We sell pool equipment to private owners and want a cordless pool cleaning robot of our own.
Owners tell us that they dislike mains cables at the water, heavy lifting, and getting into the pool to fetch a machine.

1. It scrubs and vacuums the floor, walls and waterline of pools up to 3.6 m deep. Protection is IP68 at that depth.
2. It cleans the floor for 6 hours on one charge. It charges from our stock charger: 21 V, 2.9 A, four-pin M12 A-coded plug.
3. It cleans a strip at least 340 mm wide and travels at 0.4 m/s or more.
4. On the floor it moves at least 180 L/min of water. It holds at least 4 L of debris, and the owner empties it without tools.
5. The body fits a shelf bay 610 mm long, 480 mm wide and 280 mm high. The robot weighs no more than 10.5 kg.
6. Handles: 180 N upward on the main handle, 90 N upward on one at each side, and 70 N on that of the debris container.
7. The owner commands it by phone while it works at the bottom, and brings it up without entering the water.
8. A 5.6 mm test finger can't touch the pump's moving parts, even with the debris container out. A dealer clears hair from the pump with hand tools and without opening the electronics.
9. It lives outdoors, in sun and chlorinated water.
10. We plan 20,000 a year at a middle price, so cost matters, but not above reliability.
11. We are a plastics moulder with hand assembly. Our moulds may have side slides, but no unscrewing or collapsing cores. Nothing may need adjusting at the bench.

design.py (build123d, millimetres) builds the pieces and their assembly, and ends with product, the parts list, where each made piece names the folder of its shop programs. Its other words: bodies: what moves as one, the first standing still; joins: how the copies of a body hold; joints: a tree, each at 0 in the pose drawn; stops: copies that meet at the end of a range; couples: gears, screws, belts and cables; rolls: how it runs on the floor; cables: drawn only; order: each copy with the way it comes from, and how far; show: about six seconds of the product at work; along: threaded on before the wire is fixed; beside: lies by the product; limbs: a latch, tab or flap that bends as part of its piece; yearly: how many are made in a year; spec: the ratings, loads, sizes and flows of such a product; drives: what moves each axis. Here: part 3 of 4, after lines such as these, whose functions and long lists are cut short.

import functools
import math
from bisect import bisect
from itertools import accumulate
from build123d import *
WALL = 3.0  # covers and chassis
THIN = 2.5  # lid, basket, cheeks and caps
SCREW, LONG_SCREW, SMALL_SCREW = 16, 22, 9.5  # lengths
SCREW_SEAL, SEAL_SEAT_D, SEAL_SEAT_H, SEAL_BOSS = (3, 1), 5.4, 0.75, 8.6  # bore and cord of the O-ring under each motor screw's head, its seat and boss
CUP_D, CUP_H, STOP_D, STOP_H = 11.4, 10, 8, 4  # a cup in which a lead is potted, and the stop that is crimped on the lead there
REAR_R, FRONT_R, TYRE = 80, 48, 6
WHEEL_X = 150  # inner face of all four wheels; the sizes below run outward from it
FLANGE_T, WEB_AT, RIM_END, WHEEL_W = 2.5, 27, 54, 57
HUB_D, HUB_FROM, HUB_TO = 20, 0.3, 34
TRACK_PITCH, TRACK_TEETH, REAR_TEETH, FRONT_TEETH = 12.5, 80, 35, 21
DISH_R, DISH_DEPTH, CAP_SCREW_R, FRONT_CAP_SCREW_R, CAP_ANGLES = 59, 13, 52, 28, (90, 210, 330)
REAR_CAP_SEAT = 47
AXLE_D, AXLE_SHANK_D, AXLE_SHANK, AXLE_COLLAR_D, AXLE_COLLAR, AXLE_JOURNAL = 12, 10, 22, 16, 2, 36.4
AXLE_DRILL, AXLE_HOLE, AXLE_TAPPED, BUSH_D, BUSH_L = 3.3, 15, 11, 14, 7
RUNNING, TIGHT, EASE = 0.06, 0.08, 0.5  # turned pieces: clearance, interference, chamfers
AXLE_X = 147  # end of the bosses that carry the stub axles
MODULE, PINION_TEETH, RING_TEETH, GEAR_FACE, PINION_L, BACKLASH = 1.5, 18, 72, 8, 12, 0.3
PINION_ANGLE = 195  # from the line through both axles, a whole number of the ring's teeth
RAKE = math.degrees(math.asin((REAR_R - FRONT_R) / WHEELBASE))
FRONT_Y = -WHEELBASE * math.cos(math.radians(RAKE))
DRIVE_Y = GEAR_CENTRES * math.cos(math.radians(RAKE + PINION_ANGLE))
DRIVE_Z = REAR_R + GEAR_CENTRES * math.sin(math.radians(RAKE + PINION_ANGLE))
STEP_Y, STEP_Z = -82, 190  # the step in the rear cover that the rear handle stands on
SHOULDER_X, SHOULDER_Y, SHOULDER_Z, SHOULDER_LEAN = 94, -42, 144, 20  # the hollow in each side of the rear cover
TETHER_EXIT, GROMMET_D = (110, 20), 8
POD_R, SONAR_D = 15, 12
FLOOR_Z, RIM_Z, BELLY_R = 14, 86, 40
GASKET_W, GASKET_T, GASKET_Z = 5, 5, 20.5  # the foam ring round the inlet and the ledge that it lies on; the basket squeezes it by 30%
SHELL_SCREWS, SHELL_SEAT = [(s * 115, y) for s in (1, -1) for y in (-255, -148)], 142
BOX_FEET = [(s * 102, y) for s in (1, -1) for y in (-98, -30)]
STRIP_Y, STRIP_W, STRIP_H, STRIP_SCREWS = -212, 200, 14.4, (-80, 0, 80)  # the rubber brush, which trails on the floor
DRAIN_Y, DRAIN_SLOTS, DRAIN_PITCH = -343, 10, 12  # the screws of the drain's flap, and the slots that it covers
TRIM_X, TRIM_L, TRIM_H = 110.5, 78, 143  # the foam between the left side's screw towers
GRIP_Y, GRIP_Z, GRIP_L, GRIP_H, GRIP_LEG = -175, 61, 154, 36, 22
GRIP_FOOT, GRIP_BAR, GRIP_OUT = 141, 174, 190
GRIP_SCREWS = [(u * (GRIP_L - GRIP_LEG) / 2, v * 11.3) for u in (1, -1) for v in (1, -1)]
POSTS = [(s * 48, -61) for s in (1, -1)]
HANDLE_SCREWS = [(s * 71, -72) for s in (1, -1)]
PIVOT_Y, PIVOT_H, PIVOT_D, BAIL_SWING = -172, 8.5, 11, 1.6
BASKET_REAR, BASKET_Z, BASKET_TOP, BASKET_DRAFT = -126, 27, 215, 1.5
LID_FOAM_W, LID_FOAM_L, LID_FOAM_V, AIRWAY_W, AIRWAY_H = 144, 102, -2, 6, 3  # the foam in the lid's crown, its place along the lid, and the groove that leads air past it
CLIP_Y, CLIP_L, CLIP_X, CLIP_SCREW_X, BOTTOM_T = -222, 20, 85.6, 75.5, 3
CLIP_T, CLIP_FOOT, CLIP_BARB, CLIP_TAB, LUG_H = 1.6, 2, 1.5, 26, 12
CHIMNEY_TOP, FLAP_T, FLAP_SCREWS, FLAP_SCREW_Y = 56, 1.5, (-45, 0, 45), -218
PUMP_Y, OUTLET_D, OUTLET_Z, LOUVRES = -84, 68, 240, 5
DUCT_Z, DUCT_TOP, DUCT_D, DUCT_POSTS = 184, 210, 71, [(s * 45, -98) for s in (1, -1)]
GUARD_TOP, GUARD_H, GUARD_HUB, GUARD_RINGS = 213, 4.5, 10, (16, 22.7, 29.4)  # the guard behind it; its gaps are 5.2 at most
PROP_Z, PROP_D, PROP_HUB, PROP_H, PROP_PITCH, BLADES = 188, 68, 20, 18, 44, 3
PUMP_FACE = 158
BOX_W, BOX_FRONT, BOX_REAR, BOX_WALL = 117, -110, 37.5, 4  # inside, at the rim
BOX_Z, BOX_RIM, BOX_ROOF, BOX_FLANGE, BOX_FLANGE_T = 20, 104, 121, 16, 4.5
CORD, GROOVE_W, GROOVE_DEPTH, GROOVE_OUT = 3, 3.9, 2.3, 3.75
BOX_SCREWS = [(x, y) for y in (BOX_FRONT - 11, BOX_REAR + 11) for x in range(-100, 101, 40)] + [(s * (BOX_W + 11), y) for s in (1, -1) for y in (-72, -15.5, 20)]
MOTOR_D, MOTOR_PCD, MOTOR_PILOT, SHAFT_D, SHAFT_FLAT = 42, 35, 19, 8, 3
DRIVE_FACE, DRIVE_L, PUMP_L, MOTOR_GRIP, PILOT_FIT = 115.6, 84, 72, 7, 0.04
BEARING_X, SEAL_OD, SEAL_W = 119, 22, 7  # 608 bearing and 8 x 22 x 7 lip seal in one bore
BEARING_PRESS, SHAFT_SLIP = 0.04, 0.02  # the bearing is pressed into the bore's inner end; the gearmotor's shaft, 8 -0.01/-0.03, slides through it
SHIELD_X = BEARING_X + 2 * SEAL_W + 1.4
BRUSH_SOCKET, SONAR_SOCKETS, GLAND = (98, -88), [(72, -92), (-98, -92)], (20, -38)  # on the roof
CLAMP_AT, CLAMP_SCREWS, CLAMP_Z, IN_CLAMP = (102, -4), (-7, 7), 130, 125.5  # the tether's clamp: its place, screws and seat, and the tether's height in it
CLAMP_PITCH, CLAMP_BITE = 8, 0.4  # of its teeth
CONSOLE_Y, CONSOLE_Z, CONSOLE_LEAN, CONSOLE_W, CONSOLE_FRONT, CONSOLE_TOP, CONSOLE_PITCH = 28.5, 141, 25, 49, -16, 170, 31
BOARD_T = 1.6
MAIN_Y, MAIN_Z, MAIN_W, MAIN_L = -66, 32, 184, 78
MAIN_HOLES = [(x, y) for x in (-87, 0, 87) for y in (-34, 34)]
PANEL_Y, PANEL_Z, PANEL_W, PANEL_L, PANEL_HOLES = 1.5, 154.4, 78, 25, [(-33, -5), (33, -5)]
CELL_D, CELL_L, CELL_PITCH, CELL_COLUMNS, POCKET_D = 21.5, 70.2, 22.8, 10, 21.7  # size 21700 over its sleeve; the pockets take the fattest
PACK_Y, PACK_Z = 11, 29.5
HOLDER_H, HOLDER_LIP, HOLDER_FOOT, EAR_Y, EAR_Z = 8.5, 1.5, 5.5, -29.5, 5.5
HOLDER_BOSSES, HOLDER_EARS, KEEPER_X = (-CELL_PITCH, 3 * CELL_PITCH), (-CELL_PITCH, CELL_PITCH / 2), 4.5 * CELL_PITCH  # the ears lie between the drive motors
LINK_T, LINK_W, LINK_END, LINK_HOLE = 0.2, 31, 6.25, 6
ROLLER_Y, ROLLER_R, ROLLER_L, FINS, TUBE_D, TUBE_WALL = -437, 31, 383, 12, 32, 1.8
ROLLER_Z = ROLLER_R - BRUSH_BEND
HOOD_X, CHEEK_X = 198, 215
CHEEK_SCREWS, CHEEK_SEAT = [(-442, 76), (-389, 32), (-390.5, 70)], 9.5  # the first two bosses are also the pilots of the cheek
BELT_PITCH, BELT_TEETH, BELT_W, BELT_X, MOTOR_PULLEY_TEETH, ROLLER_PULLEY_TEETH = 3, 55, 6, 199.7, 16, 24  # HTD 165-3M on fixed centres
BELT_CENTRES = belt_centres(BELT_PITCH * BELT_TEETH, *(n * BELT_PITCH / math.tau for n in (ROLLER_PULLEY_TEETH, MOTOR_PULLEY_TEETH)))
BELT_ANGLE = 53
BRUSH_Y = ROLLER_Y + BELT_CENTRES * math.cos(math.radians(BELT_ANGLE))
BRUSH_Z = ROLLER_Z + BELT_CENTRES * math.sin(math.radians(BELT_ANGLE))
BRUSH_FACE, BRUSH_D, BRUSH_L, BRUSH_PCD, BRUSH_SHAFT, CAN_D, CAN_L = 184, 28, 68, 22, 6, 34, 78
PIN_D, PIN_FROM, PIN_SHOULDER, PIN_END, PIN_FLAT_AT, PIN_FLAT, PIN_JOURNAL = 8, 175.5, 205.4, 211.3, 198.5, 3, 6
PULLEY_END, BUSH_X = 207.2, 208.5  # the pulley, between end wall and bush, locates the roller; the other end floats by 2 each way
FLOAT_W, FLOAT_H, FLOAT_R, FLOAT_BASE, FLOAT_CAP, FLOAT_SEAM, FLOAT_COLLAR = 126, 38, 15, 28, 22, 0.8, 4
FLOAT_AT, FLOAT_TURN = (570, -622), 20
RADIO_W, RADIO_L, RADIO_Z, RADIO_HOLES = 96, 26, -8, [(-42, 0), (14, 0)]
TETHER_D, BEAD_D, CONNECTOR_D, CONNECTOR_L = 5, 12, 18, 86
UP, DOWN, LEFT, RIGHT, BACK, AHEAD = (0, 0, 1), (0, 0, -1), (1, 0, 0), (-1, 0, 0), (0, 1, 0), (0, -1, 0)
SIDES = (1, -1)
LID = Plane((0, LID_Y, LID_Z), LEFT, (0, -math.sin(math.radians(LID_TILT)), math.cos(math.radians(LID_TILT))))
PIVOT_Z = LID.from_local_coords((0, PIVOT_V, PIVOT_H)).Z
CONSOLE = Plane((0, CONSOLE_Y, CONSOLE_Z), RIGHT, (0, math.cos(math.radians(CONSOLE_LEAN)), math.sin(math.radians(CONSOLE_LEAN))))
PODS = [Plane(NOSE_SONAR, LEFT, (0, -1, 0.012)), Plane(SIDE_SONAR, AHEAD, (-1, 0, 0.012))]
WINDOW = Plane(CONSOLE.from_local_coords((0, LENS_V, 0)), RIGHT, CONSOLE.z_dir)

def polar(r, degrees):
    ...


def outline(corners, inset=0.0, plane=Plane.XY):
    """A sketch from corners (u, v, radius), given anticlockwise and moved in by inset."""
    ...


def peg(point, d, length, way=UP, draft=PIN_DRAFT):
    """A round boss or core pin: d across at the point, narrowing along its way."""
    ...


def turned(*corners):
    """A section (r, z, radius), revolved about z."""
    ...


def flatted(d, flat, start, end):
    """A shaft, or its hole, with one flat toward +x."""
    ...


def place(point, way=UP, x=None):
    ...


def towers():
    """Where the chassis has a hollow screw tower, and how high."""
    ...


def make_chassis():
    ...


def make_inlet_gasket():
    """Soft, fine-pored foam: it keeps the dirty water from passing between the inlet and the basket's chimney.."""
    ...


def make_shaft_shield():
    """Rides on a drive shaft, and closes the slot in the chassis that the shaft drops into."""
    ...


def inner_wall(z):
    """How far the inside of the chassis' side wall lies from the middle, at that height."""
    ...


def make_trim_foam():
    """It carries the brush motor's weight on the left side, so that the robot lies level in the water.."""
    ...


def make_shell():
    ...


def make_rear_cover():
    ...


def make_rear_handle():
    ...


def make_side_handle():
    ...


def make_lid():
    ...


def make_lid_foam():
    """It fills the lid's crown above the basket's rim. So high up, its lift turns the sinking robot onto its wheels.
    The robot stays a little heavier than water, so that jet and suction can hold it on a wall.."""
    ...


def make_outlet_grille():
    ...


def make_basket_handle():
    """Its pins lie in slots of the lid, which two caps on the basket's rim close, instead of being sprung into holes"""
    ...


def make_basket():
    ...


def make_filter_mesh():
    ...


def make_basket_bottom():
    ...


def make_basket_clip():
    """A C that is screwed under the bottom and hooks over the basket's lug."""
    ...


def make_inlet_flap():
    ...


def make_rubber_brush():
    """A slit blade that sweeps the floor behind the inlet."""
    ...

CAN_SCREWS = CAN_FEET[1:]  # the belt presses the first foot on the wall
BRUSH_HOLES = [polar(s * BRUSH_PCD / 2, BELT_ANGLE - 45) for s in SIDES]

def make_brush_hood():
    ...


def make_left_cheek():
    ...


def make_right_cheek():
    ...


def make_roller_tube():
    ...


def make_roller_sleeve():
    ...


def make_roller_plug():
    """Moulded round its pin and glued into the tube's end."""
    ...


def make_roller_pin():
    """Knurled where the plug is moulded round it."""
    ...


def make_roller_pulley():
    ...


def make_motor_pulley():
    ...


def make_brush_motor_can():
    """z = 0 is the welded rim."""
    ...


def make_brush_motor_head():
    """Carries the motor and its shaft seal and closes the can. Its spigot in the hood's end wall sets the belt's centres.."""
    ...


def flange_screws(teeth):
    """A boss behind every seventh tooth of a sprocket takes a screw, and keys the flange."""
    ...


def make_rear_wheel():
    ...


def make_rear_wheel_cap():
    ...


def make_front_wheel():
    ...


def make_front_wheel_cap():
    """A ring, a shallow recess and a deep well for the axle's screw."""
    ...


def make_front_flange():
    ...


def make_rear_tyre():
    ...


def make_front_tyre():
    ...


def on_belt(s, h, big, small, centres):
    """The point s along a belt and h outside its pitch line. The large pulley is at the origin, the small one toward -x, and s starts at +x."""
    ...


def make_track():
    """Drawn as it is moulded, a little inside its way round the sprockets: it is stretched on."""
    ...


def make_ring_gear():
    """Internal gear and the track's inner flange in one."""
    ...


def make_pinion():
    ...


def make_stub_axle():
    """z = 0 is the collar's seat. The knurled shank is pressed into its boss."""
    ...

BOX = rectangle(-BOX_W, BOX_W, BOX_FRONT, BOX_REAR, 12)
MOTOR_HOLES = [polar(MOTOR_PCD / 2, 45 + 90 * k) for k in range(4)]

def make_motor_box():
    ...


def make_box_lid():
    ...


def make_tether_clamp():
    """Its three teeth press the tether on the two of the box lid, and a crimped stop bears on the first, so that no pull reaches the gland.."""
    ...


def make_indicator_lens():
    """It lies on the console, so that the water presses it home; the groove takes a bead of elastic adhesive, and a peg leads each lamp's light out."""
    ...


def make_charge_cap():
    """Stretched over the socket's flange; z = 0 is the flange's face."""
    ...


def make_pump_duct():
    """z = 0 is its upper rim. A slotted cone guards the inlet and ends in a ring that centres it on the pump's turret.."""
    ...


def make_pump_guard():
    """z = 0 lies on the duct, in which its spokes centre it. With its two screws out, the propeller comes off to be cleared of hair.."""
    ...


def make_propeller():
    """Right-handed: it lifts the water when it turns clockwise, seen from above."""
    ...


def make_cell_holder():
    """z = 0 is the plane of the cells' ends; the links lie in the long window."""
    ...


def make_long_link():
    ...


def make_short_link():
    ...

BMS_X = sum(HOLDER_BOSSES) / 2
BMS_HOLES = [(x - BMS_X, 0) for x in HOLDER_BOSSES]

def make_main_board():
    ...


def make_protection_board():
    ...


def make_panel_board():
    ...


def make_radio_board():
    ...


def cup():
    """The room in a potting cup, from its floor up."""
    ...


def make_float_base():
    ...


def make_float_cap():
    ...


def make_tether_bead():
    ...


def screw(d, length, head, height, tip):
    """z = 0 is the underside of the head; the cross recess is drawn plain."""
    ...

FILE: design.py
def make_screw():
    return screw(4.2, SCREW, 8, 3.4, 3.3)


def make_long_screw():
    return screw(4.2, LONG_SCREW, 8, 3.4, 3.3)


def make_small_screw():
    return screw(2.9, SMALL_SCREW, 5.5, 2.4, 2.3)


def make_motor_screw():
    """A button head with a flange, which covers the O-ring's seat."""
    with BuildPart() as part:
        add([screw(3, 12, 5.2, 1.65, 0.4), ring(3, 6.9, 0.7)])
    return part.part


def make_axle_screw():
    return screw(4, 10, 7.6, 2.2, 0.5)


def ring(bore, d, height, foot=0.0):
    with BuildPart() as part:
        with BuildSketch(Plane.XY.offset(foot)):
            Circle(d / 2)
            Circle(bore / 2, mode=Mode.SUBTRACT)
        extrude(amount=height)
    return part.part


def nut(d, flats, height):
    with BuildPart() as part:
        with BuildSketch():
            RegularPolygon(flats / 2, 6, major_radius=False)
            Circle(d / 2, mode=Mode.SUBTRACT)
        extrude(amount=height)
    return part.part


def make_screw_seal():
    bore, cord = SCREW_SEAL
    with BuildPart() as part:
        Torus((bore + cord) / 2, cord / 2)
    return part.part


def make_cable_stop():
    return ring(TETHER_D, STOP_D, STOP_H)


def make_potting():
    with BuildPart() as resin:
        add(cup())
        add(peg((0, 0, 0), STOP_D, STOP_H, draft=0), mode=Mode.SUBTRACT)
        Hole(TETHER_D / 2)
    return resin.part


def make_grommet():
    """z = 0 is the panel's outer face."""
    bore, r = TETHER_D / 2 + 0.1, GROMMET_D / 2
    with BuildPart() as grommet:
        add(turned((bore, -WALL - 1.5), (r + 1.5, -WALL - 1.5, 1), (r + 1.5, -WALL), (r, -WALL), (r, 0), (r + 1.5, 0), (r + 1.5, 1.5, 1), (bore, 1.5)))
    return grommet.part


def make_wheel_washer():
    return ring(4.3, 16, 1.2)


def make_pinion_washer():
    return ring(4.3, 12, 1)


def make_propeller_washer():
    return ring(6.4, 12, 1.6)


def make_propeller_nut():
    with BuildPart() as part:
        add([nut(6, 10, 5.2), ring(6, 9, 1.8, 5.2)])
    return part.part


def make_thin_nut():
    return nut(12, 18, 6)


def make_panel_nut():
    return nut(16, 19, 3)


def make_socket_nut():
    return nut(10, 12, 2.5)


def make_bearing_inner_ring():
    return ring(SHAFT_D, 12.5, SEAL_W)


def make_bearing_outer_ring():
    return ring(12.7, SEAL_OD, SEAL_W)


def lip_seal(d, outer, width):
    """Two lips with grease between them. The open side, with the spring, is +z and faces the water."""
    r, h = d / 2, (outer + 0.2 - d) / 2  # the rubber jacket is 0.2 over its bore
    section = [(0.22, 0), (0.93, 0), (1, 0.1), (1, 0.9), (0.93, 1), (0.72, 1), (0.72, 0.28), (0.42, 0.28), (0.42, 0.95), (0.23, 0.95), (0, 0.76), (0, 0.68), (0.2, 0.32), (0, 0.14), (0, 0.06)]
    with BuildPart() as part:
        add(turned(*[(r + a * h, b * width) for a, b in section]))
    return part.part


def make_shaft_seal():
    return lip_seal(SHAFT_D, SEAL_OD, SEAL_W)


def make_brush_seal():
    return lip_seal(BRUSH_SHAFT, 12, 4)


def bush(bore, d, length, flange):
    with BuildPart() as part:
        add([ring(bore + 0.04, d, length - 1, 1 - length), ring(bore + 0.04, flange, 1)])
    return part.part


def make_wheel_bush():
    return bush(AXLE_D, BUSH_D, BUSH_L, 20)


def make_roller_bush():
    return bush(PIN_JOURNAL, 8, 4.8, 12)


def make_o_ring():
    with BuildPart() as part:
        path = outline(BOX, -GROOVE_OUT).outer_wire()
        with BuildSketch(Plane(path @ 0, z_dir=path % 0)):
            Circle(CORD / 2)
        sweep(path=path)
    return part.part


def motor(d, length, pilot_d, shaft, holes, thread):
    """The front face is z = 0."""
    with BuildPart() as part:
        add(turned((0, -length), (d / 2 - 0.3, -length, 2), (d / 2 - 0.3, -length * 0.45), (d / 2, -length * 0.45), (d / 2, 0), (pilot_d / 2, 0), (pilot_d / 2, 2), (0, 2)))
        add([peg((0, 0, 2), shaft + 0.1, 14, DOWN, 0), *(peg((x, y, 0), thread, 7, DOWN, 0) for x, y in holes)], mode=Mode.SUBTRACT)
    return part.part


PINION_END = WHEEL_X + PINION_L - DRIVE_FACE
PROP_TOP = PROP_Z + PROP_H - PUMP_FACE


def make_drive_motor():
    return motor(MOTOR_D, DRIVE_L, MOTOR_PILOT, SHAFT_D, MOTOR_HOLES, 3)


def make_pump_motor():
    return motor(MOTOR_D, PUMP_L, MOTOR_PILOT, SHAFT_D, MOTOR_HOLES, 3)


def make_brush_motor():
    return motor(BRUSH_D, BRUSH_L, 7.9, BRUSH_SHAFT, BRUSH_HOLES, 3)


def make_drive_shaft():
    d = SHAFT_D - SHAFT_SLIP
    with BuildPart() as shaft:
        add([peg((0, 0, -11.9), d, WHEEL_X - DRIVE_FACE + 11.9, draft=0), flatted(d, SHAFT_FLAT, 0, PINION_END - 0.05)])
        chamfer(shaft.edges().filter_by(GeomType.CIRCLE).group_by(Axis.Z)[-1], EASE)
        add(peg((0, 0, PINION_END), 4, 11, DOWN, 0), mode=Mode.SUBTRACT)
    return shaft.part


def make_pump_shaft():
    with BuildPart() as shaft:
        add([peg((0, 0, -11.9), SHAFT_D, PROP_Z - PUMP_FACE + 11.9, draft=0), flatted(SHAFT_D, SHAFT_FLAT, 0, PROP_TOP - 0.5), peg((0, 0, 0), 6, PROP_TOP + 10, draft=0)])
    return shaft.part


def make_brush_shaft():
    shoulder = BELT_X - 1.3 - BRUSH_FACE
    with BuildPart() as shaft:
        add([peg((0, 0, -11.9), BRUSH_SHAFT, shoulder + 11.9, draft=0), flatted(BRUSH_SHAFT, BRUSH_SHAFT / 2 - 0.5, 0, shoulder + BELT_W + 2.5)])
    return shaft.part


def make_brush_belt():
    radii = [n * BELT_PITCH / math.tau for n in (ROLLER_PULLEY_TEETH, MOTOR_PULLEY_TEETH)]
    at, tooth = lambda s, h: on_belt(s, h, *radii, BELT_CENTRES), ((-1.05, 0), (-0.5, 1.05), (0.5, 1.05), (1.05, 0))
    with BuildPart() as belt:
        with BuildSketch():
            Polygon(*[at(k * BELT_PITCH, 0.8) for k in range(BELT_TEETH)], align=None)
            Polygon(*[at(k * BELT_PITCH + u, -0.36 - h) for k in range(BELT_TEETH) for u, h in tooth], align=None, mode=Mode.SUBTRACT)
        extrude(amount=BELT_W)
    return belt.part


def make_cell():
    with BuildPart() as cell:
        Cylinder(CELL_D / 2, CELL_L)
        with Locations((0, 0, CELL_L / 2 - 1)):
            add(ring(10, 14, 1), mode=Mode.SUBTRACT)  # the groove round the plus cap
    return cell.part


def make_gland():
    with BuildPart() as gland:
        add([turned((2.6, -10), (6, -10), (6, 6), (7.3, 6), (7.3, 15, 3), (4.6, 19), (2.6, 19)), nut(10, 15, 4)])
    return gland.part


def make_sonar():
    with BuildPart() as sonar:
        add(turned((0, -13), (SONAR_D / 2, -13), (SONAR_D / 2, 0), (8.7, 0), (8.7, 2.2, 1), (6, 2.2), (5.6, 1.6), (0, 1.6)))
    return sonar.part


def make_power_switch():
    with BuildPart() as switch:
        add(turned((0, -26), (7, -26), (7, -15), (8, -15), (8, 0), (9, 0), (9, 1.2), (8.2, 2), (6.1, 2), (6.1, -3.1), (0, -3.1)))
    return switch.part


def make_power_button():
    with BuildPart() as button:
        add(turned((0, -0.5), (6, -0.5), (6, 2.3, 0.4), (0, 2.3)))
    return button.part


def panel_socket(thread_d, tail, flange, face, mate, deep, insert, pins):
    """An A-coded circular socket that is fitted from the front; z = 0 is the seat of its flange."""
    with BuildPart() as socket:
        add(turned((0, -tail), (thread_d / 2, -tail), (thread_d / 2, 0), (flange / 2, 0), (flange / 2, face), (mate / 2, face), (mate / 2, face - deep),
                   (insert / 2, face - deep), (insert / 2, face - 0.5), (0, face - 0.5)))
        with Locations((0, 0, face)), PolarLocations(insert * 0.33, pins, 45):
            Hole(0.5, deep - 1)
    return socket.part


def make_charge_socket():
    """M12, four contacts, for a 16 mm hole."""
    return panel_socket(16, 15, 20, 4, 12, 9, 8.4, 4)


def make_brush_socket():
    """M12, eight contacts, for a 16 mm hole."""
    return panel_socket(16, 15, 20, 4, 12, 9, 8.4, 8)


def make_sonar_socket():
    """M8, four contacts, for a 10 mm hole."""
    return panel_socket(10, 12, 13, 3, 8, 7, 5.4, 4)


BRUSH_PLUG_BEND, BRUSH_PLUG_ARM, SONAR_PLUG_L = 22, 24.5, 30


def make_brush_plug():
    """M12, angled toward +x; z = 0 is the face of its socket."""
    with BuildPart() as plug:
        add(turned((4.35, -8.5), (6, -8.5), (6, 0), (8, 0), (8, 8), (7, 8), (7, BRUSH_PLUG_BEND + 7, 5), (0, BRUSH_PLUG_BEND + 7), (0, 0.5), (4.35, 0.5)))
        add(peg((0, 0, BRUSH_PLUG_BEND), 11, BRUSH_PLUG_ARM, LEFT, 3))
    return plug.part


def make_sonar_plug():
    """M8, straight, and slim enough to pass the sonar's hole and nut; z = 0 is the face of its socket."""
    with BuildPart() as plug:
        add(turned((2.8, -6.5), (4, -6.5), (4, 0), (5, 0), (5, 7), (4.6, 7), (4.6, 21), (3, SONAR_PLUG_L), (0, SONAR_PLUG_L), (0, 0.5), (2.8, 0.5)))
    return plug.part


def make_relief_valve():
    """It lets gas out of the box under its cap, and no water in."""
    with BuildPart() as valve:
        add([turned((3, -10), (6, -10), (6, 3), (7.4, 3), (7.4, 6, 1.5), (0, 6), (0, 2), (3, 2)), nut(10, 15, 3)])
    return valve.part


def make_tether_connector():
    r, half = CONNECTOR_D / 2, CONNECTOR_L / 2
    side = [(r, 0), (r, 9), (r - 1.5, 9), (r - 1.5, 24), (r - 0.5, 24), (r - 0.5, 34), (4.5, half), (TETHER_D / 2, half), (TETHER_D / 2, 20), (0, 20)]
    with BuildPart() as connector:
        add(turned(*[(u, -v) for u, v in side[:0:-1]], *side[1:]))
        with Locations((0, 0, -29), (0, 0, 0), (0, 0, 29)), PolarLocations(r, 12):  # ribs on the coupling ring and both gland nuts
            Box(2, 1.6, 18, mode=Mode.SUBTRACT)
    return connector.part


def make_desiccant():
    with BuildPart() as sachet:
        Box(44, 26, 5, align=(Align.CENTER, Align.CENTER, Align.MIN))
        fillet(sachet.edges().filter_by(Axis.Z), 3)
    return sachet.part


# ---------------------------------------------------------------- where the pieces stand

RAKED = (0, *polar(1, RAKE))
TO_MOTOR = (0, *polar(1, BELT_ANGLE))
TO_ROLLER = (0, *polar(-1, BELT_ANGLE))
HERE = Location()
REAR = [place((s * WHEEL_X, 0, REAR_R), (s, 0, 0), RAKED) for s in SIDES]
FRONT = [place((s * WHEEL_X, FRONT_Y, FRONT_R), (s, 0, 0), (0, *polar(-1, RAKE))) for s in SIDES]
PINIONS = [place((s * WHEEL_X, DRIVE_Y, DRIVE_Z), (s, 0, 0), (0, *polar(1, RAKE + PINION_ANGLE))) for s in SIDES]
DRIVES = [place((s * DRIVE_FACE, DRIVE_Y, DRIVE_Z), (s, 0, 0), BACK) for s in SIDES]
GRIPS = [place((s * GRIP_FOOT, GRIP_Y, GRIP_Z), (s, 0, 0), BACK) for s in SIDES]
ROLLER_ENDS = [place((0, ROLLER_Y, ROLLER_Z), (s, 0, 0), TO_ROLLER) for s in SIDES]
PUMP = Pos(0, PUMP_Y, PUMP_FACE)
BRUSH = place((BRUSH_FACE, BRUSH_Y, BRUSH_Z), LEFT, BACK)
BRUSH_AXLE = place((BRUSH_FACE, BRUSH_Y, BRUSH_Z), LEFT, TO_MOTOR) * Rot(0, 0, 180 / MOTOR_PULLEY_TEETH)
HOLDERS = [Pos(0, PACK_Y, PACK_Z), Pos(0, PACK_Y, PACK_Z + CELL_L) * Rot(0, 180, 0)]
CONTROLS = [CONSOLE.location * Pos(k * CONSOLE_PITCH, 0, 0) for k in (-1, 0, 1)]  # button, relief valve, socket
BRUSH_SEAT, GLAND_SEAT = place((*BRUSH_SOCKET, BOX_ROOF), UP, AHEAD), Pos(*GLAND, BOX_ROOF)
SONAR_SEATS = [Pos(x, y, BOX_ROOF) for x, y in SONAR_SOCKETS]
BUOY = place((*FLOAT_AT, FLOAT_H / 2), (*polar(1, FLOAT_TURN - 90), 0), (*polar(1, FLOAT_TURN), 0))
CONNECTOR = place((265, -292, CONNECTOR_D / 2), (-0.12, -1, 0))
BEADS = [place((360, -103, BEAD_D / 2), (-1, -1.3, 0)), place((315, -388, BEAD_D / 2), (1, -0.3, 0))]
BMS = Pos(-BMS_X, PACK_Y, PACK_Z + CELL_L + HOLDER_FOOT) * Rot(0, 0, 180)
FLIP = Rot(180, 0, 0)
up = lambda z: Pos(0, 0, z)
TRIM_Y = (SHELL_SCREWS[0][1] + SHELL_SCREWS[1][1]) / 2
MOTOR_SCREWS = [seat * Pos(u, v, MOTOR_GRIP) for seat in (*DRIVES, PUMP) for u, v in MOTOR_HOLES] + [BRUSH * Pos(u, v, MOTOR_GRIP) for u, v in BRUSH_HOLES]
CUPS = [BRUSH * up(-CAN_L) * FLIP, BUOY * up(THIN - FLOAT_BASE)]
ANCHOR = place((CLAMP_AT[0], CLAMP_AT[1] - CLAMP_PITCH - 1.2, IN_CLAMP), AHEAD)
CELLS = [Pos((k - (CELL_COLUMNS - 1) / 2) * CELL_PITCH, PACK_Y + s * CELL_PITCH / 2, PACK_Z + CELL_L / 2) * Rot(180 * (k // 2 % 2), 0, 0) for k in range(CELL_COLUMNS) for s in SIDES]

if __name__ == "__main__":
    piece = functools.cache(lambda make: make())
    assembly = Compound(children=[
        HERE * piece(make_chassis),  # Chassis-1
        HERE * piece(make_shell),  # Shell-1
        HERE * piece(make_rear_cover),  # Rear cover-1
        HERE * piece(make_rear_handle),  # Rear handle-1
        *[at * piece(make_side_handle) for at in GRIPS],  # Side handle
        Pos(0, STRIP_Y, FLOOR_Z) * piece(make_rubber_brush),  # Rubber brush-1
        Pos(0, DRAIN_Y, FLOOR_Z) * FLIP * piece(make_inlet_flap),  # Drain flap-1
        up(GASKET_Z) * piece(make_inlet_gasket),  # Inlet gasket-1
        *[place((s * SHIELD_X, DRIVE_Y, DRIVE_Z), (s, 0, 0), (0, s, 0)) * piece(make_shaft_shield) for s in SIDES],  # Shaft shield
        place((TRIM_X, TRIM_Y, FLOOR_Z + WALL), AHEAD, LEFT) * piece(make_trim_foam),  # Trim foam-1
        *[at.location * piece(make_sonar) for at in PODS],  # Sonar
        *[at.location * up(-WALL) * FLIP * piece(make_thin_nut) for at in PODS],  # Sonar nut

        HERE * piece(make_lid),  # Lid-1
        place(LID.from_local_coords((0, LID_FOAM_V, 0)), -LID.y_dir, LEFT) * piece(make_lid_foam),  # Lid foam-1
        Pos(0, PUMP_Y, OUTLET_Z) * piece(make_outlet_grille),  # Outlet grille-1
        HERE * piece(make_basket_handle),  # Basket handle-1
        HERE * piece(make_basket),  # Basket-1
        HERE * piece(make_filter_mesh),  # Filter mesh-1
        HERE * piece(make_basket_bottom),  # Basket bottom-1
        *[place((s * CLIP_X, CLIP_Y, BASKET_Z), (0, -s, 0), (s, 0, 0)) * piece(make_basket_clip) for s in SIDES],  # Basket clip
        Pos(0, FLAP_SCREW_Y, CHIMNEY_TOP) * piece(make_inlet_flap),  # Inlet flap-1

        HERE * piece(make_brush_hood),  # Brush hood-1
        place((HOOD_X, 0, 0), LEFT, BACK) * piece(make_left_cheek),  # Left cheek-1
        place((-HOOD_X, 0, 0), RIGHT, AHEAD) * piece(make_right_cheek),  # Right cheek-1
        *[at * up(BUSH_X) * FLIP * piece(make_roller_bush) for at in ROLLER_ENDS],  # Roller bush
        ROLLER_ENDS[0] * piece(make_roller_tube),  # Roller tube-1
        place((0, ROLLER_Y, ROLLER_Z), LEFT, DOWN) * Rot(0, 0, 180 / FINS) * piece(make_roller_sleeve),  # Roller sleeve-1
        *[at * up(ROLLER_L / 2) * piece(make_roller_plug) for at in ROLLER_ENDS],  # Roller plug
        *[at * up(PIN_FROM) * piece(make_roller_pin) for at in ROLLER_ENDS],  # Roller pin
        ROLLER_ENDS[0] * up(PIN_FLAT_AT) * piece(make_roller_pulley),  # Roller pulley-1
        ROLLER_ENDS[0] * up(BELT_X) * piece(make_brush_belt),  # Brush belt-1
        BRUSH_AXLE * up(BELT_X - 1.3 - BRUSH_FACE) * piece(make_motor_pulley),  # Motor pulley-1
        BRUSH * piece(make_brush_motor),  # Brush motor-1
        BRUSH_AXLE * piece(make_brush_shaft),  # Brush shaft-1
        BRUSH * piece(make_brush_motor_head),  # Brush motor head-1
        BRUSH * piece(make_brush_motor_can),  # Brush motor can-1
        BRUSH * up(3) * piece(make_brush_seal),  # Brush seal-1
        *[at * piece(make_cable_stop) for at in (*CUPS, ANCHOR)],  # Cable stop
        *[at * piece(make_potting) for at in CUPS],  # Potting

        *[at * up(AXLE_X - WHEEL_X) * piece(make_stub_axle) for at in REAR + FRONT],  # Stub axle
        *[at * piece(make_rear_wheel) for at in REAR],  # Rear wheel
        *[at * piece(make_ring_gear) for at in REAR],  # Ring gear
        *[at * piece(make_rear_tyre) for at in REAR],  # Rear tyre
        *[at * piece(make_rear_wheel_cap) for at in REAR],  # Rear wheel cap
        *[at * piece(make_front_wheel) for at in FRONT],  # Front wheel
        *[at * piece(make_front_flange) for at in FRONT],  # Front flange
        *[at * piece(make_front_tyre) for at in FRONT],  # Front tyre
        *[at * piece(make_front_wheel_cap) for at in FRONT],  # Front wheel cap
        *[at * end * piece(make_wheel_bush) for at in REAR + FRONT for end in (up(HUB_FROM) * FLIP, up(HUB_TO))],  # Wheel bush
        *[at * up(AXLE_X + AXLE_COLLAR + AXLE_JOURNAL - WHEEL_X) * piece(make_wheel_washer) for at in REAR + FRONT],  # Wheel washer
        *[at * up(AXLE_X + AXLE_COLLAR + AXLE_JOURNAL - WHEEL_X + 1.2) * piece(make_axle_screw) for at in REAR + FRONT],  # Axle screw
        *[at * piece(make_track) for at in REAR],  # Track
        *[at * piece(make_pinion) for at in PINIONS],  # Pinion
        *[at * up(PINION_L) * piece(make_pinion_washer) for at in PINIONS],  # Pinion washer
        *[at * up(PINION_L + 1) * piece(make_axle_screw) for at in PINIONS],  # Pinion screw

        HERE * piece(make_motor_box),  # Motor box-1
        HERE * piece(make_box_lid),  # Box lid-1
        up(BOX_RIM - GROOVE_DEPTH / 2) * piece(make_o_ring),  # O-ring-1
        *[at * piece(make_drive_motor) for at in DRIVES],  # Drive motor
        *[at * up(DRIVE_FACE - WHEEL_X) * piece(make_drive_shaft) for at in PINIONS],  # Drive shaft
        *[at * up(BEARING_X - DRIVE_FACE) * piece(make_bearing_outer_ring) for at in DRIVES],  # Bearing outer ring
        *[at * up(BEARING_X - DRIVE_FACE) * piece(make_bearing_inner_ring) for at in DRIVES],  # Bearing inner ring
        *[at * piece(make_shaft_seal) for at in (*(d * up(BEARING_X + SEAL_W + 1 - DRIVE_FACE) for d in DRIVES), PUMP * up(BOX_WALL))],  # Shaft seal
        *[at * up(-SEAL_SEAT_H / 2) * piece(make_screw_seal) for at in MOTOR_SCREWS],  # Screw seal
        *[at * piece(make_motor_screw) for at in MOTOR_SCREWS],  # Motor screw
        PUMP * piece(make_pump_motor),  # Pump motor-1
        PUMP * piece(make_pump_shaft),  # Pump shaft-1
        Pos(0, PUMP_Y, PROP_Z) * piece(make_propeller),  # Propeller-1
        PUMP * up(PROP_TOP) * piece(make_propeller_washer),  # Propeller washer-1
        PUMP * up(PROP_TOP + 1.6) * piece(make_propeller_nut),  # Propeller nut-1
        Pos(0, PUMP_Y, DUCT_TOP) * piece(make_pump_duct),  # Pump duct-1
        Pos(0, PUMP_Y, DUCT_TOP) * piece(make_pump_guard),  # Pump guard-1
        GLAND_SEAT * piece(make_gland),  # Gland-1
        CONTROLS[1] * piece(make_relief_valve),  # Relief valve-1
        *[at * up(-BOX_WALL) * FLIP * piece(make_thin_nut) for at in (GLAND_SEAT, CONTROLS[1])],  # Gland nut
        Pos(*CLAMP_AT, CLAMP_Z) * piece(make_tether_clamp),  # Tether clamp-1
        Pos(*TETHER_EXIT, SHOULDER_Z) * piece(make_grommet),  # Grommet-1
        BRUSH_SEAT * piece(make_brush_socket),  # Brush socket-1
        BRUSH_SEAT * up(4) * piece(make_brush_plug),  # Brush plug-1
        *[at * piece(make_sonar_socket) for at in SONAR_SEATS],  # Sonar socket
        *[at * up(3) * piece(make_sonar_plug) for at in SONAR_SEATS],  # Sonar plug
        *[at * up(-BOX_WALL) * FLIP * piece(make_socket_nut) for at in SONAR_SEATS],  # Socket nut
        CONTROLS[0] * piece(make_power_switch),  # Power switch-1
        CONTROLS[0] * piece(make_power_button),  # Power button-1
        CONTROLS[2] * piece(make_charge_socket),  # Charge socket-1
        CONTROLS[2] * up(4) * piece(make_charge_cap),  # Charge cap-1
        *[at * up(-BOX_WALL) * FLIP * piece(make_panel_nut) for at in (*CONTROLS[::2], BRUSH_SEAT)],  # Panel nut
        WINDOW.location * piece(make_indicator_lens),  # Indicator lens-1
        Pos(-70, -40, BOX_ROOF - BOX_WALL) * FLIP * piece(make_desiccant),  # Desiccant-1

        *[at * piece(make_cell_holder) for at in HOLDERS],  # Cell holder
        *[at * piece(make_cell) for at in CELLS],  # Cell
        *[at * Pos(k * CELL_PITCH, 0, -LINK_T) * piece(make_long_link) for at in HOLDERS for k in (-3, 1)],  # Long link
        *[at * Pos(4 * CELL_PITCH, 0, -LINK_T) * piece(make_short_link) for at in HOLDERS],  # Short link
        Pos(0, MAIN_Y, MAIN_Z) * piece(make_main_board),  # Main board-1
        BMS * piece(make_protection_board),  # Protection board-1
        Pos(0, PANEL_Y, PANEL_Z) * piece(make_panel_board),  # Panel board-1

        BUOY * piece(make_float_base),  # Float base-1
        BUOY * piece(make_float_cap),  # Float cap-1
        BUOY * up(RADIO_Z) * piece(make_radio_board),  # Radio board-1
        CONNECTOR * piece(make_tether_connector),  # Tether connector-1
        *[at * piece(make_tether_bead) for at in BEADS],  # Tether bead

        *[Pos(x, y, BOX_RIM + BOX_WALL) * piece(make_screw) for x, y in BOX_SCREWS],  # Box screw
        *[Pos(x, y, BOX_Z - WALL) * FLIP * piece(make_screw) for x, y in BOX_FEET],  # Foot screw
        *[Pos(x, y, top - WALL) * FLIP * piece(make_screw) for x, y, top in towers()],  # Tower screw
        *[at * Pos(u, s * v, inner_wall(GRIP_Z + v - 4) - GRIP_FOOT) * FLIP * piece(make_long_screw) for s, at in zip(SIDES, GRIPS) for u, v in GRIP_SCREWS],  # Side handle screw
        *[Pos(x, y, STEP_Z + WALL) * piece(make_long_screw) for x, y in POSTS + HANDLE_SCREWS],  # Rear handle screw
        *[Pos(x, y, GUARD_TOP) * piece(make_long_screw) for x, y in DUCT_POSTS],  # Guard screw
        *[Pos(*CLAMP_AT, CLAMP_Z) * Pos(u, 0, WALL) * piece(make_small_screw) for u in CLAMP_SCREWS],  # Clamp screw

        *[Pos(s * CLIP_SCREW_X, CLIP_Y, BASKET_Z - BOTTOM_T - CLIP_FOOT) * FLIP * piece(make_small_screw) for s in SIDES],  # Clip screw
        *[Pos(x, STRIP_Y + 6, FLOOR_Z - 2.5) * FLIP * piece(make_small_screw) for x in STRIP_SCREWS],  # Strip screw
        *[Pos(x, FLAP_SCREW_Y, CHIMNEY_TOP + FLAP_T) * piece(make_small_screw) for x in FLAP_SCREWS],  # Flap screw
        *[Pos(x, DRAIN_Y, FLOOR_Z - FLAP_T) * FLIP * piece(make_small_screw) for x in FLAP_SCREWS],  # Drain screw
        *[place((s * (HOOD_X + CHEEK_SEAT + 2), y, z), (s, 0, 0)) * piece(make_small_screw) for s in SIDES for y, z in CHEEK_SCREWS],  # Cheek screw
        *[BRUSH * Pos(u, v, HOOD_X - BRUSH_FACE) * piece(make_small_screw) for u, v in CAN_SCREWS],  # Can screw
        *[at * Pos(x, y) * FLIP * piece(make_small_screw) for at in REAR for x, y in flange_screws(REAR_TEETH)],  # Ring gear screw
        *[at * Pos(x, y) * FLIP * piece(make_small_screw) for at in FRONT for x, y in flange_screws(FRONT_TEETH)],  # Flange screw
        *[at * Pos(*polar(CAP_SCREW_R, a), REAR_CAP_SEAT + THIN) * piece(make_small_screw) for at in REAR for a in CAP_ANGLES],  # Rear cap screw
        *[at * Pos(*polar(FRONT_CAP_SCREW_R, a), WEB_AT) * FLIP * piece(make_small_screw) for at in FRONT for a in CAP_ANGLES],  # Front cap screw
        *[HOLDERS[0] * Pos(x, EAR_Y, HOLDER_H) * piece(make_small_screw) for x in HOLDER_EARS],  # Battery screw
        *[Pos(x, MAIN_Y + y, MAIN_Z + BOARD_T) * piece(make_small_screw) for x, y in MAIN_HOLES],  # Main board screw
        *[BMS * Pos(x, y, BOARD_T) * piece(make_small_screw) for x, y in BMS_HOLES],  # Protection board screw
        *[Pos(x, PANEL_Y + y, PANEL_Z) * FLIP * piece(make_small_screw) for x, y in PANEL_HOLES],  # Panel board screw
        *[BUOY * Pos(x, y, RADIO_Z + BOARD_T) * piece(make_small_screw) for x, y in RADIO_HOLES],  # Radio board screw
    ])


# ---------------------------------------------------------------- the product

BLACK, GREEN, WHITE, GREY = "#1d2022 plastic", "#a4e614 plastic", "#f2f2ee plastic", "#3a3d3f rubber"
STAINLESS = {"material": "stainless steel 316", "finish": "stainless steel"}


def made(material, finish, *names, **more):
    return {name: {"folder": name.lower().replace(" ", "_"), "material": material, "finish": finish, **more} for name in names}


def bought(what, *names, **more):
    return {name: {"bought": what, **more} for name in names}


def thread(d, pitch, start, end, male=False, at=(0, 0)):
    return {"male": male, "d": d, "pitch": pitch, "from": [*at, start], "to": [*at, end]}


def copies(name, *numbers):
    """The names of some copies of a piece: those numbered, or the first so many."""
    return [f"{name}-{k}" for k in (range(numbers[0], numbers[1] + 1) if len(numbers) == 2 else range(1, numbers[0] + 1))]


def put(names, way=UP, travel=60, **more):
    return {"put": [names] if isinstance(names, str) else names, "from": list(way), "travel": travel, **more}


def group(name, first, *steps):
    return {"group": name, "steps": [{"put": [first]}, *steps]}


def hinge(name, at, axis=LEFT, on="frame", **more):
    return {"name": name, "type": "hinge", "on": on, "moves": name, "at": at, "axis": axis, **more}


def spot(at, x=0.0, y=0.0, z=0.0):
    return [round(v, 2) for v in (at * Pos(x, y, z)).position]


def fold(start, end, x, y, r):
    """The points of a lead that hangs from start, runs out along x to a turn at (x, y), comes back and drops to end; r is the radius of its corners."""
    high, low, s = start[2] - r, end[2] + r, math.copysign(1, x - start[0])
    turn, out, back = x - s * (high - low) / 2, (s, 0, 0), (-s, 0, 0)
    return [(start, DOWN), ((start[0] + s * r, start[1], high), out), ((turn, y, high), out), ((x, y, (high + low) / 2), DOWN), ((turn, y, low), back), ((end[0] + s * r, end[1], low), back), (end, DOWN)]


def coil(x, y, r, angles, z, climb):
    """The points of a lead that is wound round (x, y), at those angles; it climbs from z by so much at each."""
    hand = math.copysign(90, angles[1] - angles[0])
    return [((x + polar(r, a)[0], y + polar(r, a)[1], z + k * climb), (*polar(1, a + hand), 0)) for k, a in enumerate(angles)]


def lead(d, finish, *points):
    """A cable through points, each with the way that it runs there."""
    return {"d": d, "finish": finish, "through": [["frame", list(point), list(way)] for point, way in points]}


DRIVE_MOTOR = "brushless geared motor 42 mm, 18 V 15 W, 13.7:1, 240 rpm, 0.6 N m, Hall sensors, stainless shaft"
PUMP_MOTOR = "brushless motor 42 mm, 18 V 50 W, 3000 rpm, 0.16 N m, Hall sensors, stainless shaft"
BRUSH_MOTOR = "brushless geared motor 28 mm, 18 V 12 W, 14:1, 300 rpm, 0.35 N m, Hall sensors, stainless shaft"
SWITCH = "panel push button 16 mm, latching, flush, 3 A, IP68, with O-ring"
FACE_THREADS = [thread(3, 0.5, 0, -7, at=hole) for hole in MOTOR_HOLES]
RUBBER = {"material": "rubber NBR", "finish": "black rubber"}

PIECES = {
    **made("ASA", BLACK, "Chassis", "Rear cover", "Lid", "Outlet grille", "Rear wheel", "Rear wheel cap", "Front wheel", "Front wheel cap", "Front flange"),
    **made("ASA", GREEN, "Shell", "Brush hood", "Left cheek", "Right cheek"),
    **made("ASA", WHITE, "Float base", "Float cap"),
    **made("PC-ABS", BLACK, "Rear handle", "Side handle", "Basket handle"),
    **made("PC-ABS V0", BLACK, "Cell holder"),
    **made("ABS", BLACK, "Roller plug", "Brush motor can", "Brush motor head", "Pump duct", "Pump guard", "Shaft shield"),
    **made("PP", BLACK, "Basket", "Basket bottom"),
    **made("PBT-GF30 V0", BLACK, "Motor box", "Box lid"),  # glass-filled PBT
    **made("PA6-GF30", BLACK, "Propeller", "Tether clamp"),
    **made("acetal (POM)", BLACK, "Ring gear", "Basket clip"),
    **made("acetal (POM)", WHITE, "Pinion", "Roller pulley", "Motor pulley"),
    **made("PC", "clear", "Indicator lens"),
    **made("PVC", "grey plastic", "Roller tube"),
    **made("TPE", "#1f2a2a rubber", "Roller sleeve"),
    **made("TPU", GREY, "Rear tyre", "Front tyre"),
    **made("TPU", "black rubber", "Track"),
    **made("TPU", "white rubber", "Tether bead"),
    **made("rubber EPDM", "black rubber", "Rubber brush"),
    **made("silicone", "black rubber", "Inlet flap", "Charge cap"),
    **made("silicone", "black rubber", "Drain flap", folder="inlet_flap"),  # suction holds it shut; it lets the water out when the robot is lifted
    **made("fabric", "light grey", "Filter mesh"),
    **made("foam", "white", "Trim foam", "Lid foam"),  # rigid, closed-cell polystyrene, bonded with solvent-free MS polymer
    **made("foam", "dark grey", "Inlet gasket"),  # soft polyether, self-adhesive
    **made("stainless steel 316", "stainless steel", "Roller pin"),
    **made("stainless steel 316", "stainless steel", "Stub axle", threads=[thread(4, 0.7, AXLE_COLLAR + AXLE_JOURNAL, AXLE_COLLAR + AXLE_JOURNAL - AXLE_TAPPED)]),
    **made("steel DC01", "nickel", "Long link", "Short link"),
    **made("FR4", "green", "Main board", "Protection board", "Panel board", "Radio board"),
    **bought(DRIVE_MOTOR, "Drive motor", material="steel", finish="steel", grams=470, threads=FACE_THREADS),
    **bought(DRIVE_MOTOR, "Drive shaft", **STAINLESS, grams=22, threads=[thread(4, 0.7, PINION_END, PINION_END - 11)]),
    **bought(PUMP_MOTOR, "Pump motor", material="steel", finish="steel", grams=460, threads=FACE_THREADS),
    **bought(PUMP_MOTOR, "Pump shaft", **STAINLESS, grams=25, threads=[thread(6, 1, PROP_TOP, PROP_TOP + 10, True)]),
    **bought(BRUSH_MOTOR, "Brush motor", material="steel", finish="steel", grams=185, threads=[thread(3, 0.5, 0, -7, at=hole) for hole in BRUSH_HOLES]),
    **bought(BRUSH_MOTOR, "Brush shaft", **STAINLESS, grams=8),
    **bought("lithium-ion cell 21700, 3.7 V 4.5 Ah", "Cell", material="steel", finish="#2f7fd0 plastic", grams=69),  # drawn in one with its sleeve and the insulating ring on its plus end
    **bought("timing belt HTD 3M, 3 mm pitch, 6 wide, endless, 165 long", "Brush belt", material="rubber", finish="black rubber", grams=2, flexible=True),
    **bought("BEARING 608", "Bearing inner ring", "Bearing outer ring"),
    **bought("rotary shaft seal 8 x 22 x 7, twin lip, greased, nbr, stainless spring, 1 bar", "Shaft seal", **RUBBER, grams=5),
    **bought("rotary shaft seal 6 x 12 x 4, twin lip, greased, nbr, stainless spring, 1 bar", "Brush seal", **RUBBER, grams=1),
    **bought("O-ring 240 x 3, EPDM", "O-ring", material="rubber EPDM", finish="black rubber", grams=6),
    **bought("ORING 3x1", "Screw seal", material="rubber EPDM", finish="black rubber"),
    **bought("rubber grommet for an 8 mm hole, 8 x 5, 3 mm panel", "Grommet", material="rubber EPDM", finish="black rubber", grams=0.5, flexible=True),
    **bought("crimp stop sleeve for 5 mm cable", "Cable stop", **STAINLESS, grams=1),
    **bought("potting resin, two-part polyurethane", "Potting", material="resin", finish=BLACK, grams=1),
    **bought("pressure relief vent valve M12 x 1.5, one-way, opens at 0.3 bar, IP68, with O-ring", "Relief valve", material="PA6", finish=BLACK, grams=3, threads=[thread(12, 1.5, 0, -10, True)]),
    **bought("flanged plain bush 12 x 14 x 7, flange 20, plastic", "Wheel bush", material="acetal (POM)", finish="dark grey plastic", grams=1),
    **bought("flanged plain bush 6 x 8 x 4.8, flange 12, plastic", "Roller bush", material="acetal (POM)", finish="dark grey plastic", grams=0.3),
    **bought("dome-top nylon cable gland with O-ring, IP68, M12 x 1.5 x 10, for 3.5 to 6.5 mm", "Gland", material="PA6", finish=BLACK, grams=4, threads=[thread(12, 1.5, 0, -10, True)]),
    **bought("gland locknut M12 x 1.5, nylon", "Gland nut", material="PA6", finish=BLACK, grams=1, threads=[thread(12, 1.5, 0, 6)]),
    **bought("underwater ultrasonic sensor M12, potted, 3.3 V, IP68", "Sonar", material="PBT-GF30", finish=BLACK, grams=8, threads=[thread(12, 1, 0, -13, True)]),
    **bought("sensor locknut M12 x 1, nylon", "Sonar nut", material="PA6", finish=BLACK, grams=1, threads=[thread(12, 1, 0, 6)]),
    **bought(SWITCH, "Power switch", **STAINLESS, grams=14, threads=[thread(16, 1, 0, -15, True)]),
    **bought(SWITCH, "Power button", **STAINLESS, grams=2),
    **bought("circular connector M12 A, 4 pins, panel, front mount, 4 A, IP68, with O-ring", "Charge socket", **STAINLESS, grams=20, threads=[thread(16, 1, 0, -15, True)]),
    **bought("panel nut M16 x 1", "Panel nut", material="brass C360", finish="nickel", grams=2.5, threads=[thread(16, 1, 0, 3)]),
    **bought("circular connector M12 A, 8 pins, panel, front mount, 2 A, IP68, with O-ring", "Brush socket", **STAINLESS, grams=20, threads=[thread(16, 1, 0, -15, True), thread(12, 1, 4, -5)]),
    **bought("circular cable plug M12 A, 8 pins, angled, moulded on, 2 A, IP68", "Brush plug", material="PA6", finish=BLACK, grams=14, threads=[thread(12, 1, 0, -8.5, True)]),
    **bought("circular connector M8 A, 4 pins, panel, front mount, 3 A, IP68, with O-ring", "Sonar socket", **STAINLESS, grams=6, threads=[thread(10, 0.75, 0, -12, True), thread(8, 1, 3, -4)]),
    **bought("circular cable plug M8 A, 4 pins, straight, moulded on, 3 A, IP68", "Sonar plug", material="PA6", finish=BLACK, grams=5, threads=[thread(8, 1, 0, -6.5, True)]),
    **bought("panel nut M10 x 0.75", "Socket nut", material="brass C360", finish="nickel", grams=1, threads=[thread(10, 0.75, 0, 2.5)]),
    **bought("in-line cable connector, 4 pins, IP68", "Tether connector", material="PA6", finish=BLACK, grams=24),
    **bought("silica gel sachet 5 g, self-adhesive", "Desiccant", material="card", finish="white", grams=5),
    **bought("TAPPING 4.2x16", "Box screw", "Foot screw", "Tower screw", **STAINLESS),
    **bought("TAPPING 4.2x22", "Side handle screw", "Rear handle screw", "Guard screw", **STAINLESS),
    **bought("TAPPING 2.9x9.5", "Strip screw", "Flap screw", "Drain screw", "Cheek screw", "Can screw", "Ring gear screw", "Flange screw", "Rear cap screw", "Front cap screw",
             "Clip screw", "Clamp screw", "Battery screw", "Main board screw", "Protection board screw", "Panel board screw", "Radio board screw", **STAINLESS),
    # The machine screws are bought with a nylon locking patch: liquid threadlocker would crack the plastics round them.
    **bought("flanged button head screw ISO 7380-2 M3 x 12, with locking patch", "Motor screw", **STAINLESS, grams=1, threads=[thread(3, 0.5, 0, -12, True)]),
    **bought("ISO7380 M4x10", "Axle screw", "Pinion screw", **STAINLESS),
    **bought("ISO7040 M6", "Propeller nut", **STAINLESS),
    **bought("ISO7089 M6", "Propeller washer", **STAINLESS),
    **bought("penny washer M4, 16 x 1.2", "Wheel washer", **STAINLESS, grams=1.8),
    **bought("large washer ISO7093 M4, 12 x 1", "Pinion washer", **STAINLESS, grams=0.8),
}


SIDE_NAMES, CLIP_OPEN = ("left", "right"), 8
BODIES = {"frame": [],
          "roller": ["Roller tube-1", "Roller sleeve-1", *copies("Roller plug", 2), *copies("Roller pin", 2), "Roller pulley-1"],
          "brush shaft": ["Brush shaft-1", "Motor pulley-1"],
          "propeller": ["Pump shaft-1", "Propeller-1", "Propeller washer-1", "Propeller nut-1"],
          "basket": ["Lid-1", "Lid foam-1", "Outlet grille-1", "Basket-1", "Filter mesh-1"],
          "bottom": ["Basket bottom-1", *copies("Basket clip", 2), *copies("Clip screw", 2), "Inlet flap-1", *copies("Flap screw", 3)],
          "handle": ["Basket handle-1"],
          "button": ["Power button-1"]}
JOINTS = [hinge("roller", (0, ROLLER_Y, ROLLER_Z)), hinge("brush shaft", (BRUSH_FACE, BRUSH_Y, BRUSH_Z)), hinge("propeller", (0, PUMP_Y, PROP_Z), DOWN),
          {"name": "basket", "type": "slide", "on": "frame", "moves": "basket", "at": [0, PIVOT_Y, PIVOT_Z], "axis": UP, "range": [0, 220], "after": {"handle": 90}, "comes_out": True, "holds_by": "hand"},
          hinge("handle", (0, PIVOT_Y, PIVOT_Z), on="basket", range=[0, 90], holds_by=["Basket handle-1", "Lid-1"]),
          {"name": "bottom", "type": "slide", "on": "basket", "moves": "bottom", "at": [0, CLIP_Y, BASKET_Z], "axis": DOWN, "range": [0, 24], "comes_out": True,
           "after": {"handle": 90, "basket": 220, "left clip": CLIP_OPEN, "right clip": CLIP_OPEN}, "holds_by": ["Basket clip-1", "Basket-1"]},
          {"name": "button", "type": "slide", "on": "frame", "moves": "button", "at": spot(CONTROLS[0]), "axis": list(-CONSOLE.z_dir), "range": [0, 2.6], "holds_by": ["Power switch-1", "Power button-1"]}]
COUPLES = [{"follows": "brush shaft", "drive": "roller", "between": ["Motor pulley-1", "Roller pulley-1"], "belt": "Brush belt-1"}]
DRIVEN = [{"joint": "roller", "by": ["Brush motor-1", "Brush shaft-1"], "rated": 0.5, "peak": 0.6, "speed": 1200, "brake": False},
          {"joint": "propeller", "by": ["Pump motor-1", "Pump shaft-1"], "rated": 0.15, "peak": 0.3, "speed": 18000, "brake": False}]
JOINS = [["Roller sleeve-1", "Roller tube-1", "press"], ["Roller pulley-1", "Roller pin-1", "press"], ["Motor pulley-1", "Brush shaft-1", "press"],
         ["Brush seal-1", "Brush motor head-1", "press"], ["Brush motor can-1", "Brush motor head-1", "weld"], ["Shaft seal-3", "Box lid-1", "press"],
         ["Roller bush-1", "Left cheek-1", "press"], ["Roller bush-2", "Right cheek-1", "press"],
         ["Outlet grille-1", "Lid-1", "snap"], ["Lid-1", "Basket-1", "snap"], ["Basket-1", "Filter mesh-1", "weld"],
         ["Indicator lens-1", "Box lid-1", "glue"], ["Charge cap-1", "Charge socket-1", "press"], ["Desiccant-1", "Box lid-1", "glue"], ["Float cap-1", "Float base-1", "weld"],
         ["Inlet gasket-1", "Chassis-1", "glue"], ["Grommet-1", "Rear cover-1", "snap"], ["Potting-1", "Brush motor can-1", "glue"], ["Potting-2", "Float base-1", "glue"],
         ["Trim foam-1", "Chassis-1", "glue"], ["Lid foam-1", "Lid-1", "glue"],
         *[[cell, holder, "glue"] for cell in copies("Cell", 20) for holder in copies("Cell holder", 2)]]
for name, first, last in (("Long link-1", 1, 8), ("Long link-2", 9, 16), ("Short link-1", 17, 20), ("Long link-3", 13, 20), ("Long link-4", 5, 12), ("Short link-2", 1, 4)):
    JOINS += [[name, cell, "weld"] for cell in copies("Cell", first, last)]

WHEEL_STEPS = []
for n, (side, s) in enumerate(zip(SIDE_NAMES, SIDES), 1):
    rear, front, pinion, out, back = f"{side} rear wheel", f"{side} front wheel", f"{side} pinion", (s, 0, 0), (-s, 0, 0)
    bushes, three = copies("Wheel bush", 2 * n - 1, 2 * n) + copies("Wheel bush", 2 * n + 3, 2 * n + 4), (3 * n - 2, 3 * n)
    BODIES[rear] = [f"Rear wheel-{n}", f"Ring gear-{n}", f"Rear tyre-{n}", f"Rear wheel cap-{n}", *bushes[:2], *copies("Ring gear screw", 5 * n - 4, 5 * n), *copies("Rear cap screw", *three)]
    BODIES[front] = [f"Front wheel-{n}", f"Front flange-{n}", f"Front tyre-{n}", f"Front wheel cap-{n}", *bushes[2:], *copies("Flange screw", *three), *copies("Front cap screw", *three)]
    BODIES[pinion] = [f"Drive shaft-{n}", f"Pinion-{n}", f"Pinion washer-{n}", f"Pinion screw-{n}", f"Bearing inner ring-{n}"]
    JOINTS += [hinge(rear, (s * WHEEL_X, 0, REAR_R)), hinge(front, (s * WHEEL_X, FRONT_Y, FRONT_R)), hinge(pinion, (s * WHEEL_X, DRIVE_Y, DRIVE_Z))]
    COUPLES += [{"follows": pinion, "drive": rear, "ratio": RING_TEETH / PINION_TEETH, "between": [f"Pinion-{n}", f"Ring gear-{n}"]},
                {"follows": front, "drive": rear, "between": [f"Front wheel-{n}", f"Rear wheel-{n}"], "belt": f"Track-{n}"}]
    DRIVEN += [{"joint": rear, "by": [f"Drive motor-{n}", f"Drive shaft-{n}"], "rated": 2.2, "peak": 4.4, "speed": 360, "brake": False}]
    JOINS += [[a, b, "press"] for a, b in ((f"Stub axle-{n}", "Motor box-1"), (f"Stub axle-{n + 2}", "Chassis-1"), (f"Rear tyre-{n}", f"Rear wheel-{n}"), (f"Front tyre-{n}", f"Front wheel-{n}"),
                                           *zip(bushes, 2 * [f"Rear wheel-{n}"] + 2 * [f"Front wheel-{n}"]), (f"Bearing outer ring-{n}", "Motor box-1"),
                                           (f"Shaft seal-{n}", "Motor box-1"))]
    JOINS += [[f"Bearing inner ring-{n}", f"Drive shaft-{n}", "glue"]]  # a film of medium-strength retaining compound for stainless, on the shaft's seat only; it cures with the motor screwed tight
    JOINS += [[f"Roller plug-{n}", f"Roller pin-{n}", "overmould"], [f"Roller plug-{n}", "Roller tube-1", "glue"]]
    WHEEL_STEPS += [
        put(f"Pinion-{n}", out), put(f"Pinion washer-{n}", out), put(f"Pinion screw-{n}", out),
        group(rear, f"Rear wheel-{n}", put(bushes[0], back), put(bushes[1], out), put(f"Rear tyre-{n}", out), put(f"Ring gear-{n}", back), put(copies("Ring gear screw", 5 * n - 4, 5 * n), back)),
        group(front, f"Front wheel-{n}", put(bushes[2], back), put(bushes[3], out), put(f"Front tyre-{n}", out), put(f"Front wheel cap-{n}", out), put(copies("Front cap screw", *three), back),
              put(f"Front flange-{n}", back), put(copies("Flange screw", *three), back)),
        put(f"@{rear}", out, 90), put(f"@{front}", out, 90), put([f"Wheel washer-{n}", f"Wheel washer-{n + 2}"], out), put([f"Axle screw-{n}", f"Axle screw-{n + 2}"], out),
        put(f"Rear wheel cap-{n}", out), put(copies("Rear cap screw", *three), out),
        {"put": [f"Track-{n}"], "in_place": "wound"}]  # the endless track is stretched over the tyres

OUTSIDE, INSIDE = tuple(CONSOLE.z_dir), tuple(-CONSOLE.z_dir)
FLOAT_UP = (*polar(1, FLOAT_TURN - 90), 0)
ORDER = [
    group("battery", "Cell holder-1", put(copies("Cell", 20), UP, 90), put("Cell holder-2"), put(["Long link-3", "Long link-4", "Short link-2"]), put(["Long link-1", "Long link-2", "Short link-1"], DOWN),
          put("Protection board-1"), put(copies("Protection board screw", 2))),
    group("box lid", "Box lid-1", put(["Pump motor-1", "Pump shaft-1"], DOWN, 130), put(copies("Screw seal", 9, 12)), put(copies("Motor screw", 9, 12)), put("Shaft seal-3", UP, 70),
          put("Indicator lens-1", OUTSIDE), put("Panel board-1", DOWN, 70), put(copies("Panel board screw", 2), DOWN, 70),
          put(["Gland-1", "Brush socket-1", *copies("Sonar socket", 2)]), put(["Gland nut-1", "Panel nut-3", *copies("Socket nut", 2)], DOWN),
          put("Relief valve-1", OUTSIDE), put(["Power switch-1", "Power button-1"], OUTSIDE), put("Charge socket-1", OUTSIDE),
          {"put": ["Gland nut-2", *copies("Panel nut", 2)], "path": [[25 * v for v in INSIDE], [0, 0, -60]]}, put("Charge cap-1", OUTSIDE), put("Desiccant-1", DOWN),
          put("Cable stop-3"), put("Tether clamp-1"), put(copies("Clamp screw", 2))),
    group("box", "Motor box-1", put("Stub axle-1", LEFT), put("Stub axle-2", RIGHT),
          *[put([f"Bearing outer ring-{n}", f"Bearing inner ring-{n}"], (s, 0, 0)) for n, s in enumerate(SIDES, 1)],  # pressed by the outer ring, with an anvil on the motor's seats in the empty box
          put("Main board-1", UP, 100), put(copies("Main board screw", 6), UP, 100),
          *[step for n, s in enumerate(SIDES, 1) for step in (
              {"put": [f"Drive motor-{n}", f"Drive shaft-{n}"], "path": [[-s * (PINION_END + 1), 0, 0], [0, -8, 0], [0, 0, 100]]},
              put(copies("Screw seal", 4 * n - 3, 4 * n), (s, 0, 0)),
              put(copies("Motor screw", 4 * n - 3, 4 * n), (s, 0, 0)), put(f"Shaft seal-{n}", (s, 0, 0)), put(f"Shaft shield-{n}", (s, 0, 0)))],
          put("@battery", UP, 110), put(copies("Battery screw", 2), UP, 100), put("O-ring-1"), put("@box lid"), put(copies("Box screw", len(BOX_SCREWS)), UP, 120),
          put("Pump duct-1", UP, 90), put("Propeller-1"), put("Propeller washer-1"), put("Propeller nut-1"), put("Pump guard-1"), put(copies("Guard screw", 2))),
    group("brush drive", "Brush motor head-1", put(["Brush motor-1", "Brush shaft-1"], RIGHT), put(copies("Screw seal", 13, 14), LEFT), put(copies("Motor screw", 13, 14), LEFT), put("Brush seal-1", LEFT),
          put("Brush motor can-1", RIGHT, 100), put("Cable stop-1", RIGHT), {"put": ["Potting-1"], "in_place": "poured"}),
    *[group(f"plug {n}", f"Roller pin-{n}", put(f"Roller plug-{n}", (-s, 0, 0))) for n, s in enumerate(SIDES, 1)],
    group("roller", "Roller tube-1", put("Roller sleeve-1", LEFT, 400), put("@plug 1", LEFT), put("@plug 2", RIGHT)),
    group("left cheek", "Left cheek-1", put("Roller bush-1", RIGHT)), group("right cheek", "Right cheek-1", put("Roller bush-2", LEFT)),
    group("brush head", "Brush hood-1", {"put": ["@brush drive"], "path": [[-14, 0, 0], [0, -12, -4], [0, 0, -100]]}, put(copies("Can screw", 3), LEFT), put("@roller", DOWN, 90),
          put(["Roller pulley-1", "Motor pulley-1"], LEFT), {"put": ["Brush belt-1"], "in_place": "wound"},  # the endless belt goes on with its pulleys
          put("@left cheek", LEFT), put("@right cheek", RIGHT), put(copies("Cheek screw", 3), LEFT), put(copies("Cheek screw", 4, 6), RIGHT)),
    group("shell", "Shell-1", *[step for n, pod in enumerate(PODS, 1) for step in (put(f"Sonar-{n}", pod.z_dir), {"put": [f"Sonar nut-{n}"], "path": [list(pod.z_dir * -20), [0, 0, -150]]})]),
    group("float", "Float base-1", put("Cable stop-2", FLOAT_UP), {"put": ["Potting-2"], "in_place": "poured"}, put("Radio board-1", FLOAT_UP),
          put(copies("Radio board screw", 2), FLOAT_UP), put("Float cap-1", FLOAT_UP)),
    group("lid", "Lid-1", put("Lid foam-1", DOWN), put("Outlet grille-1")),
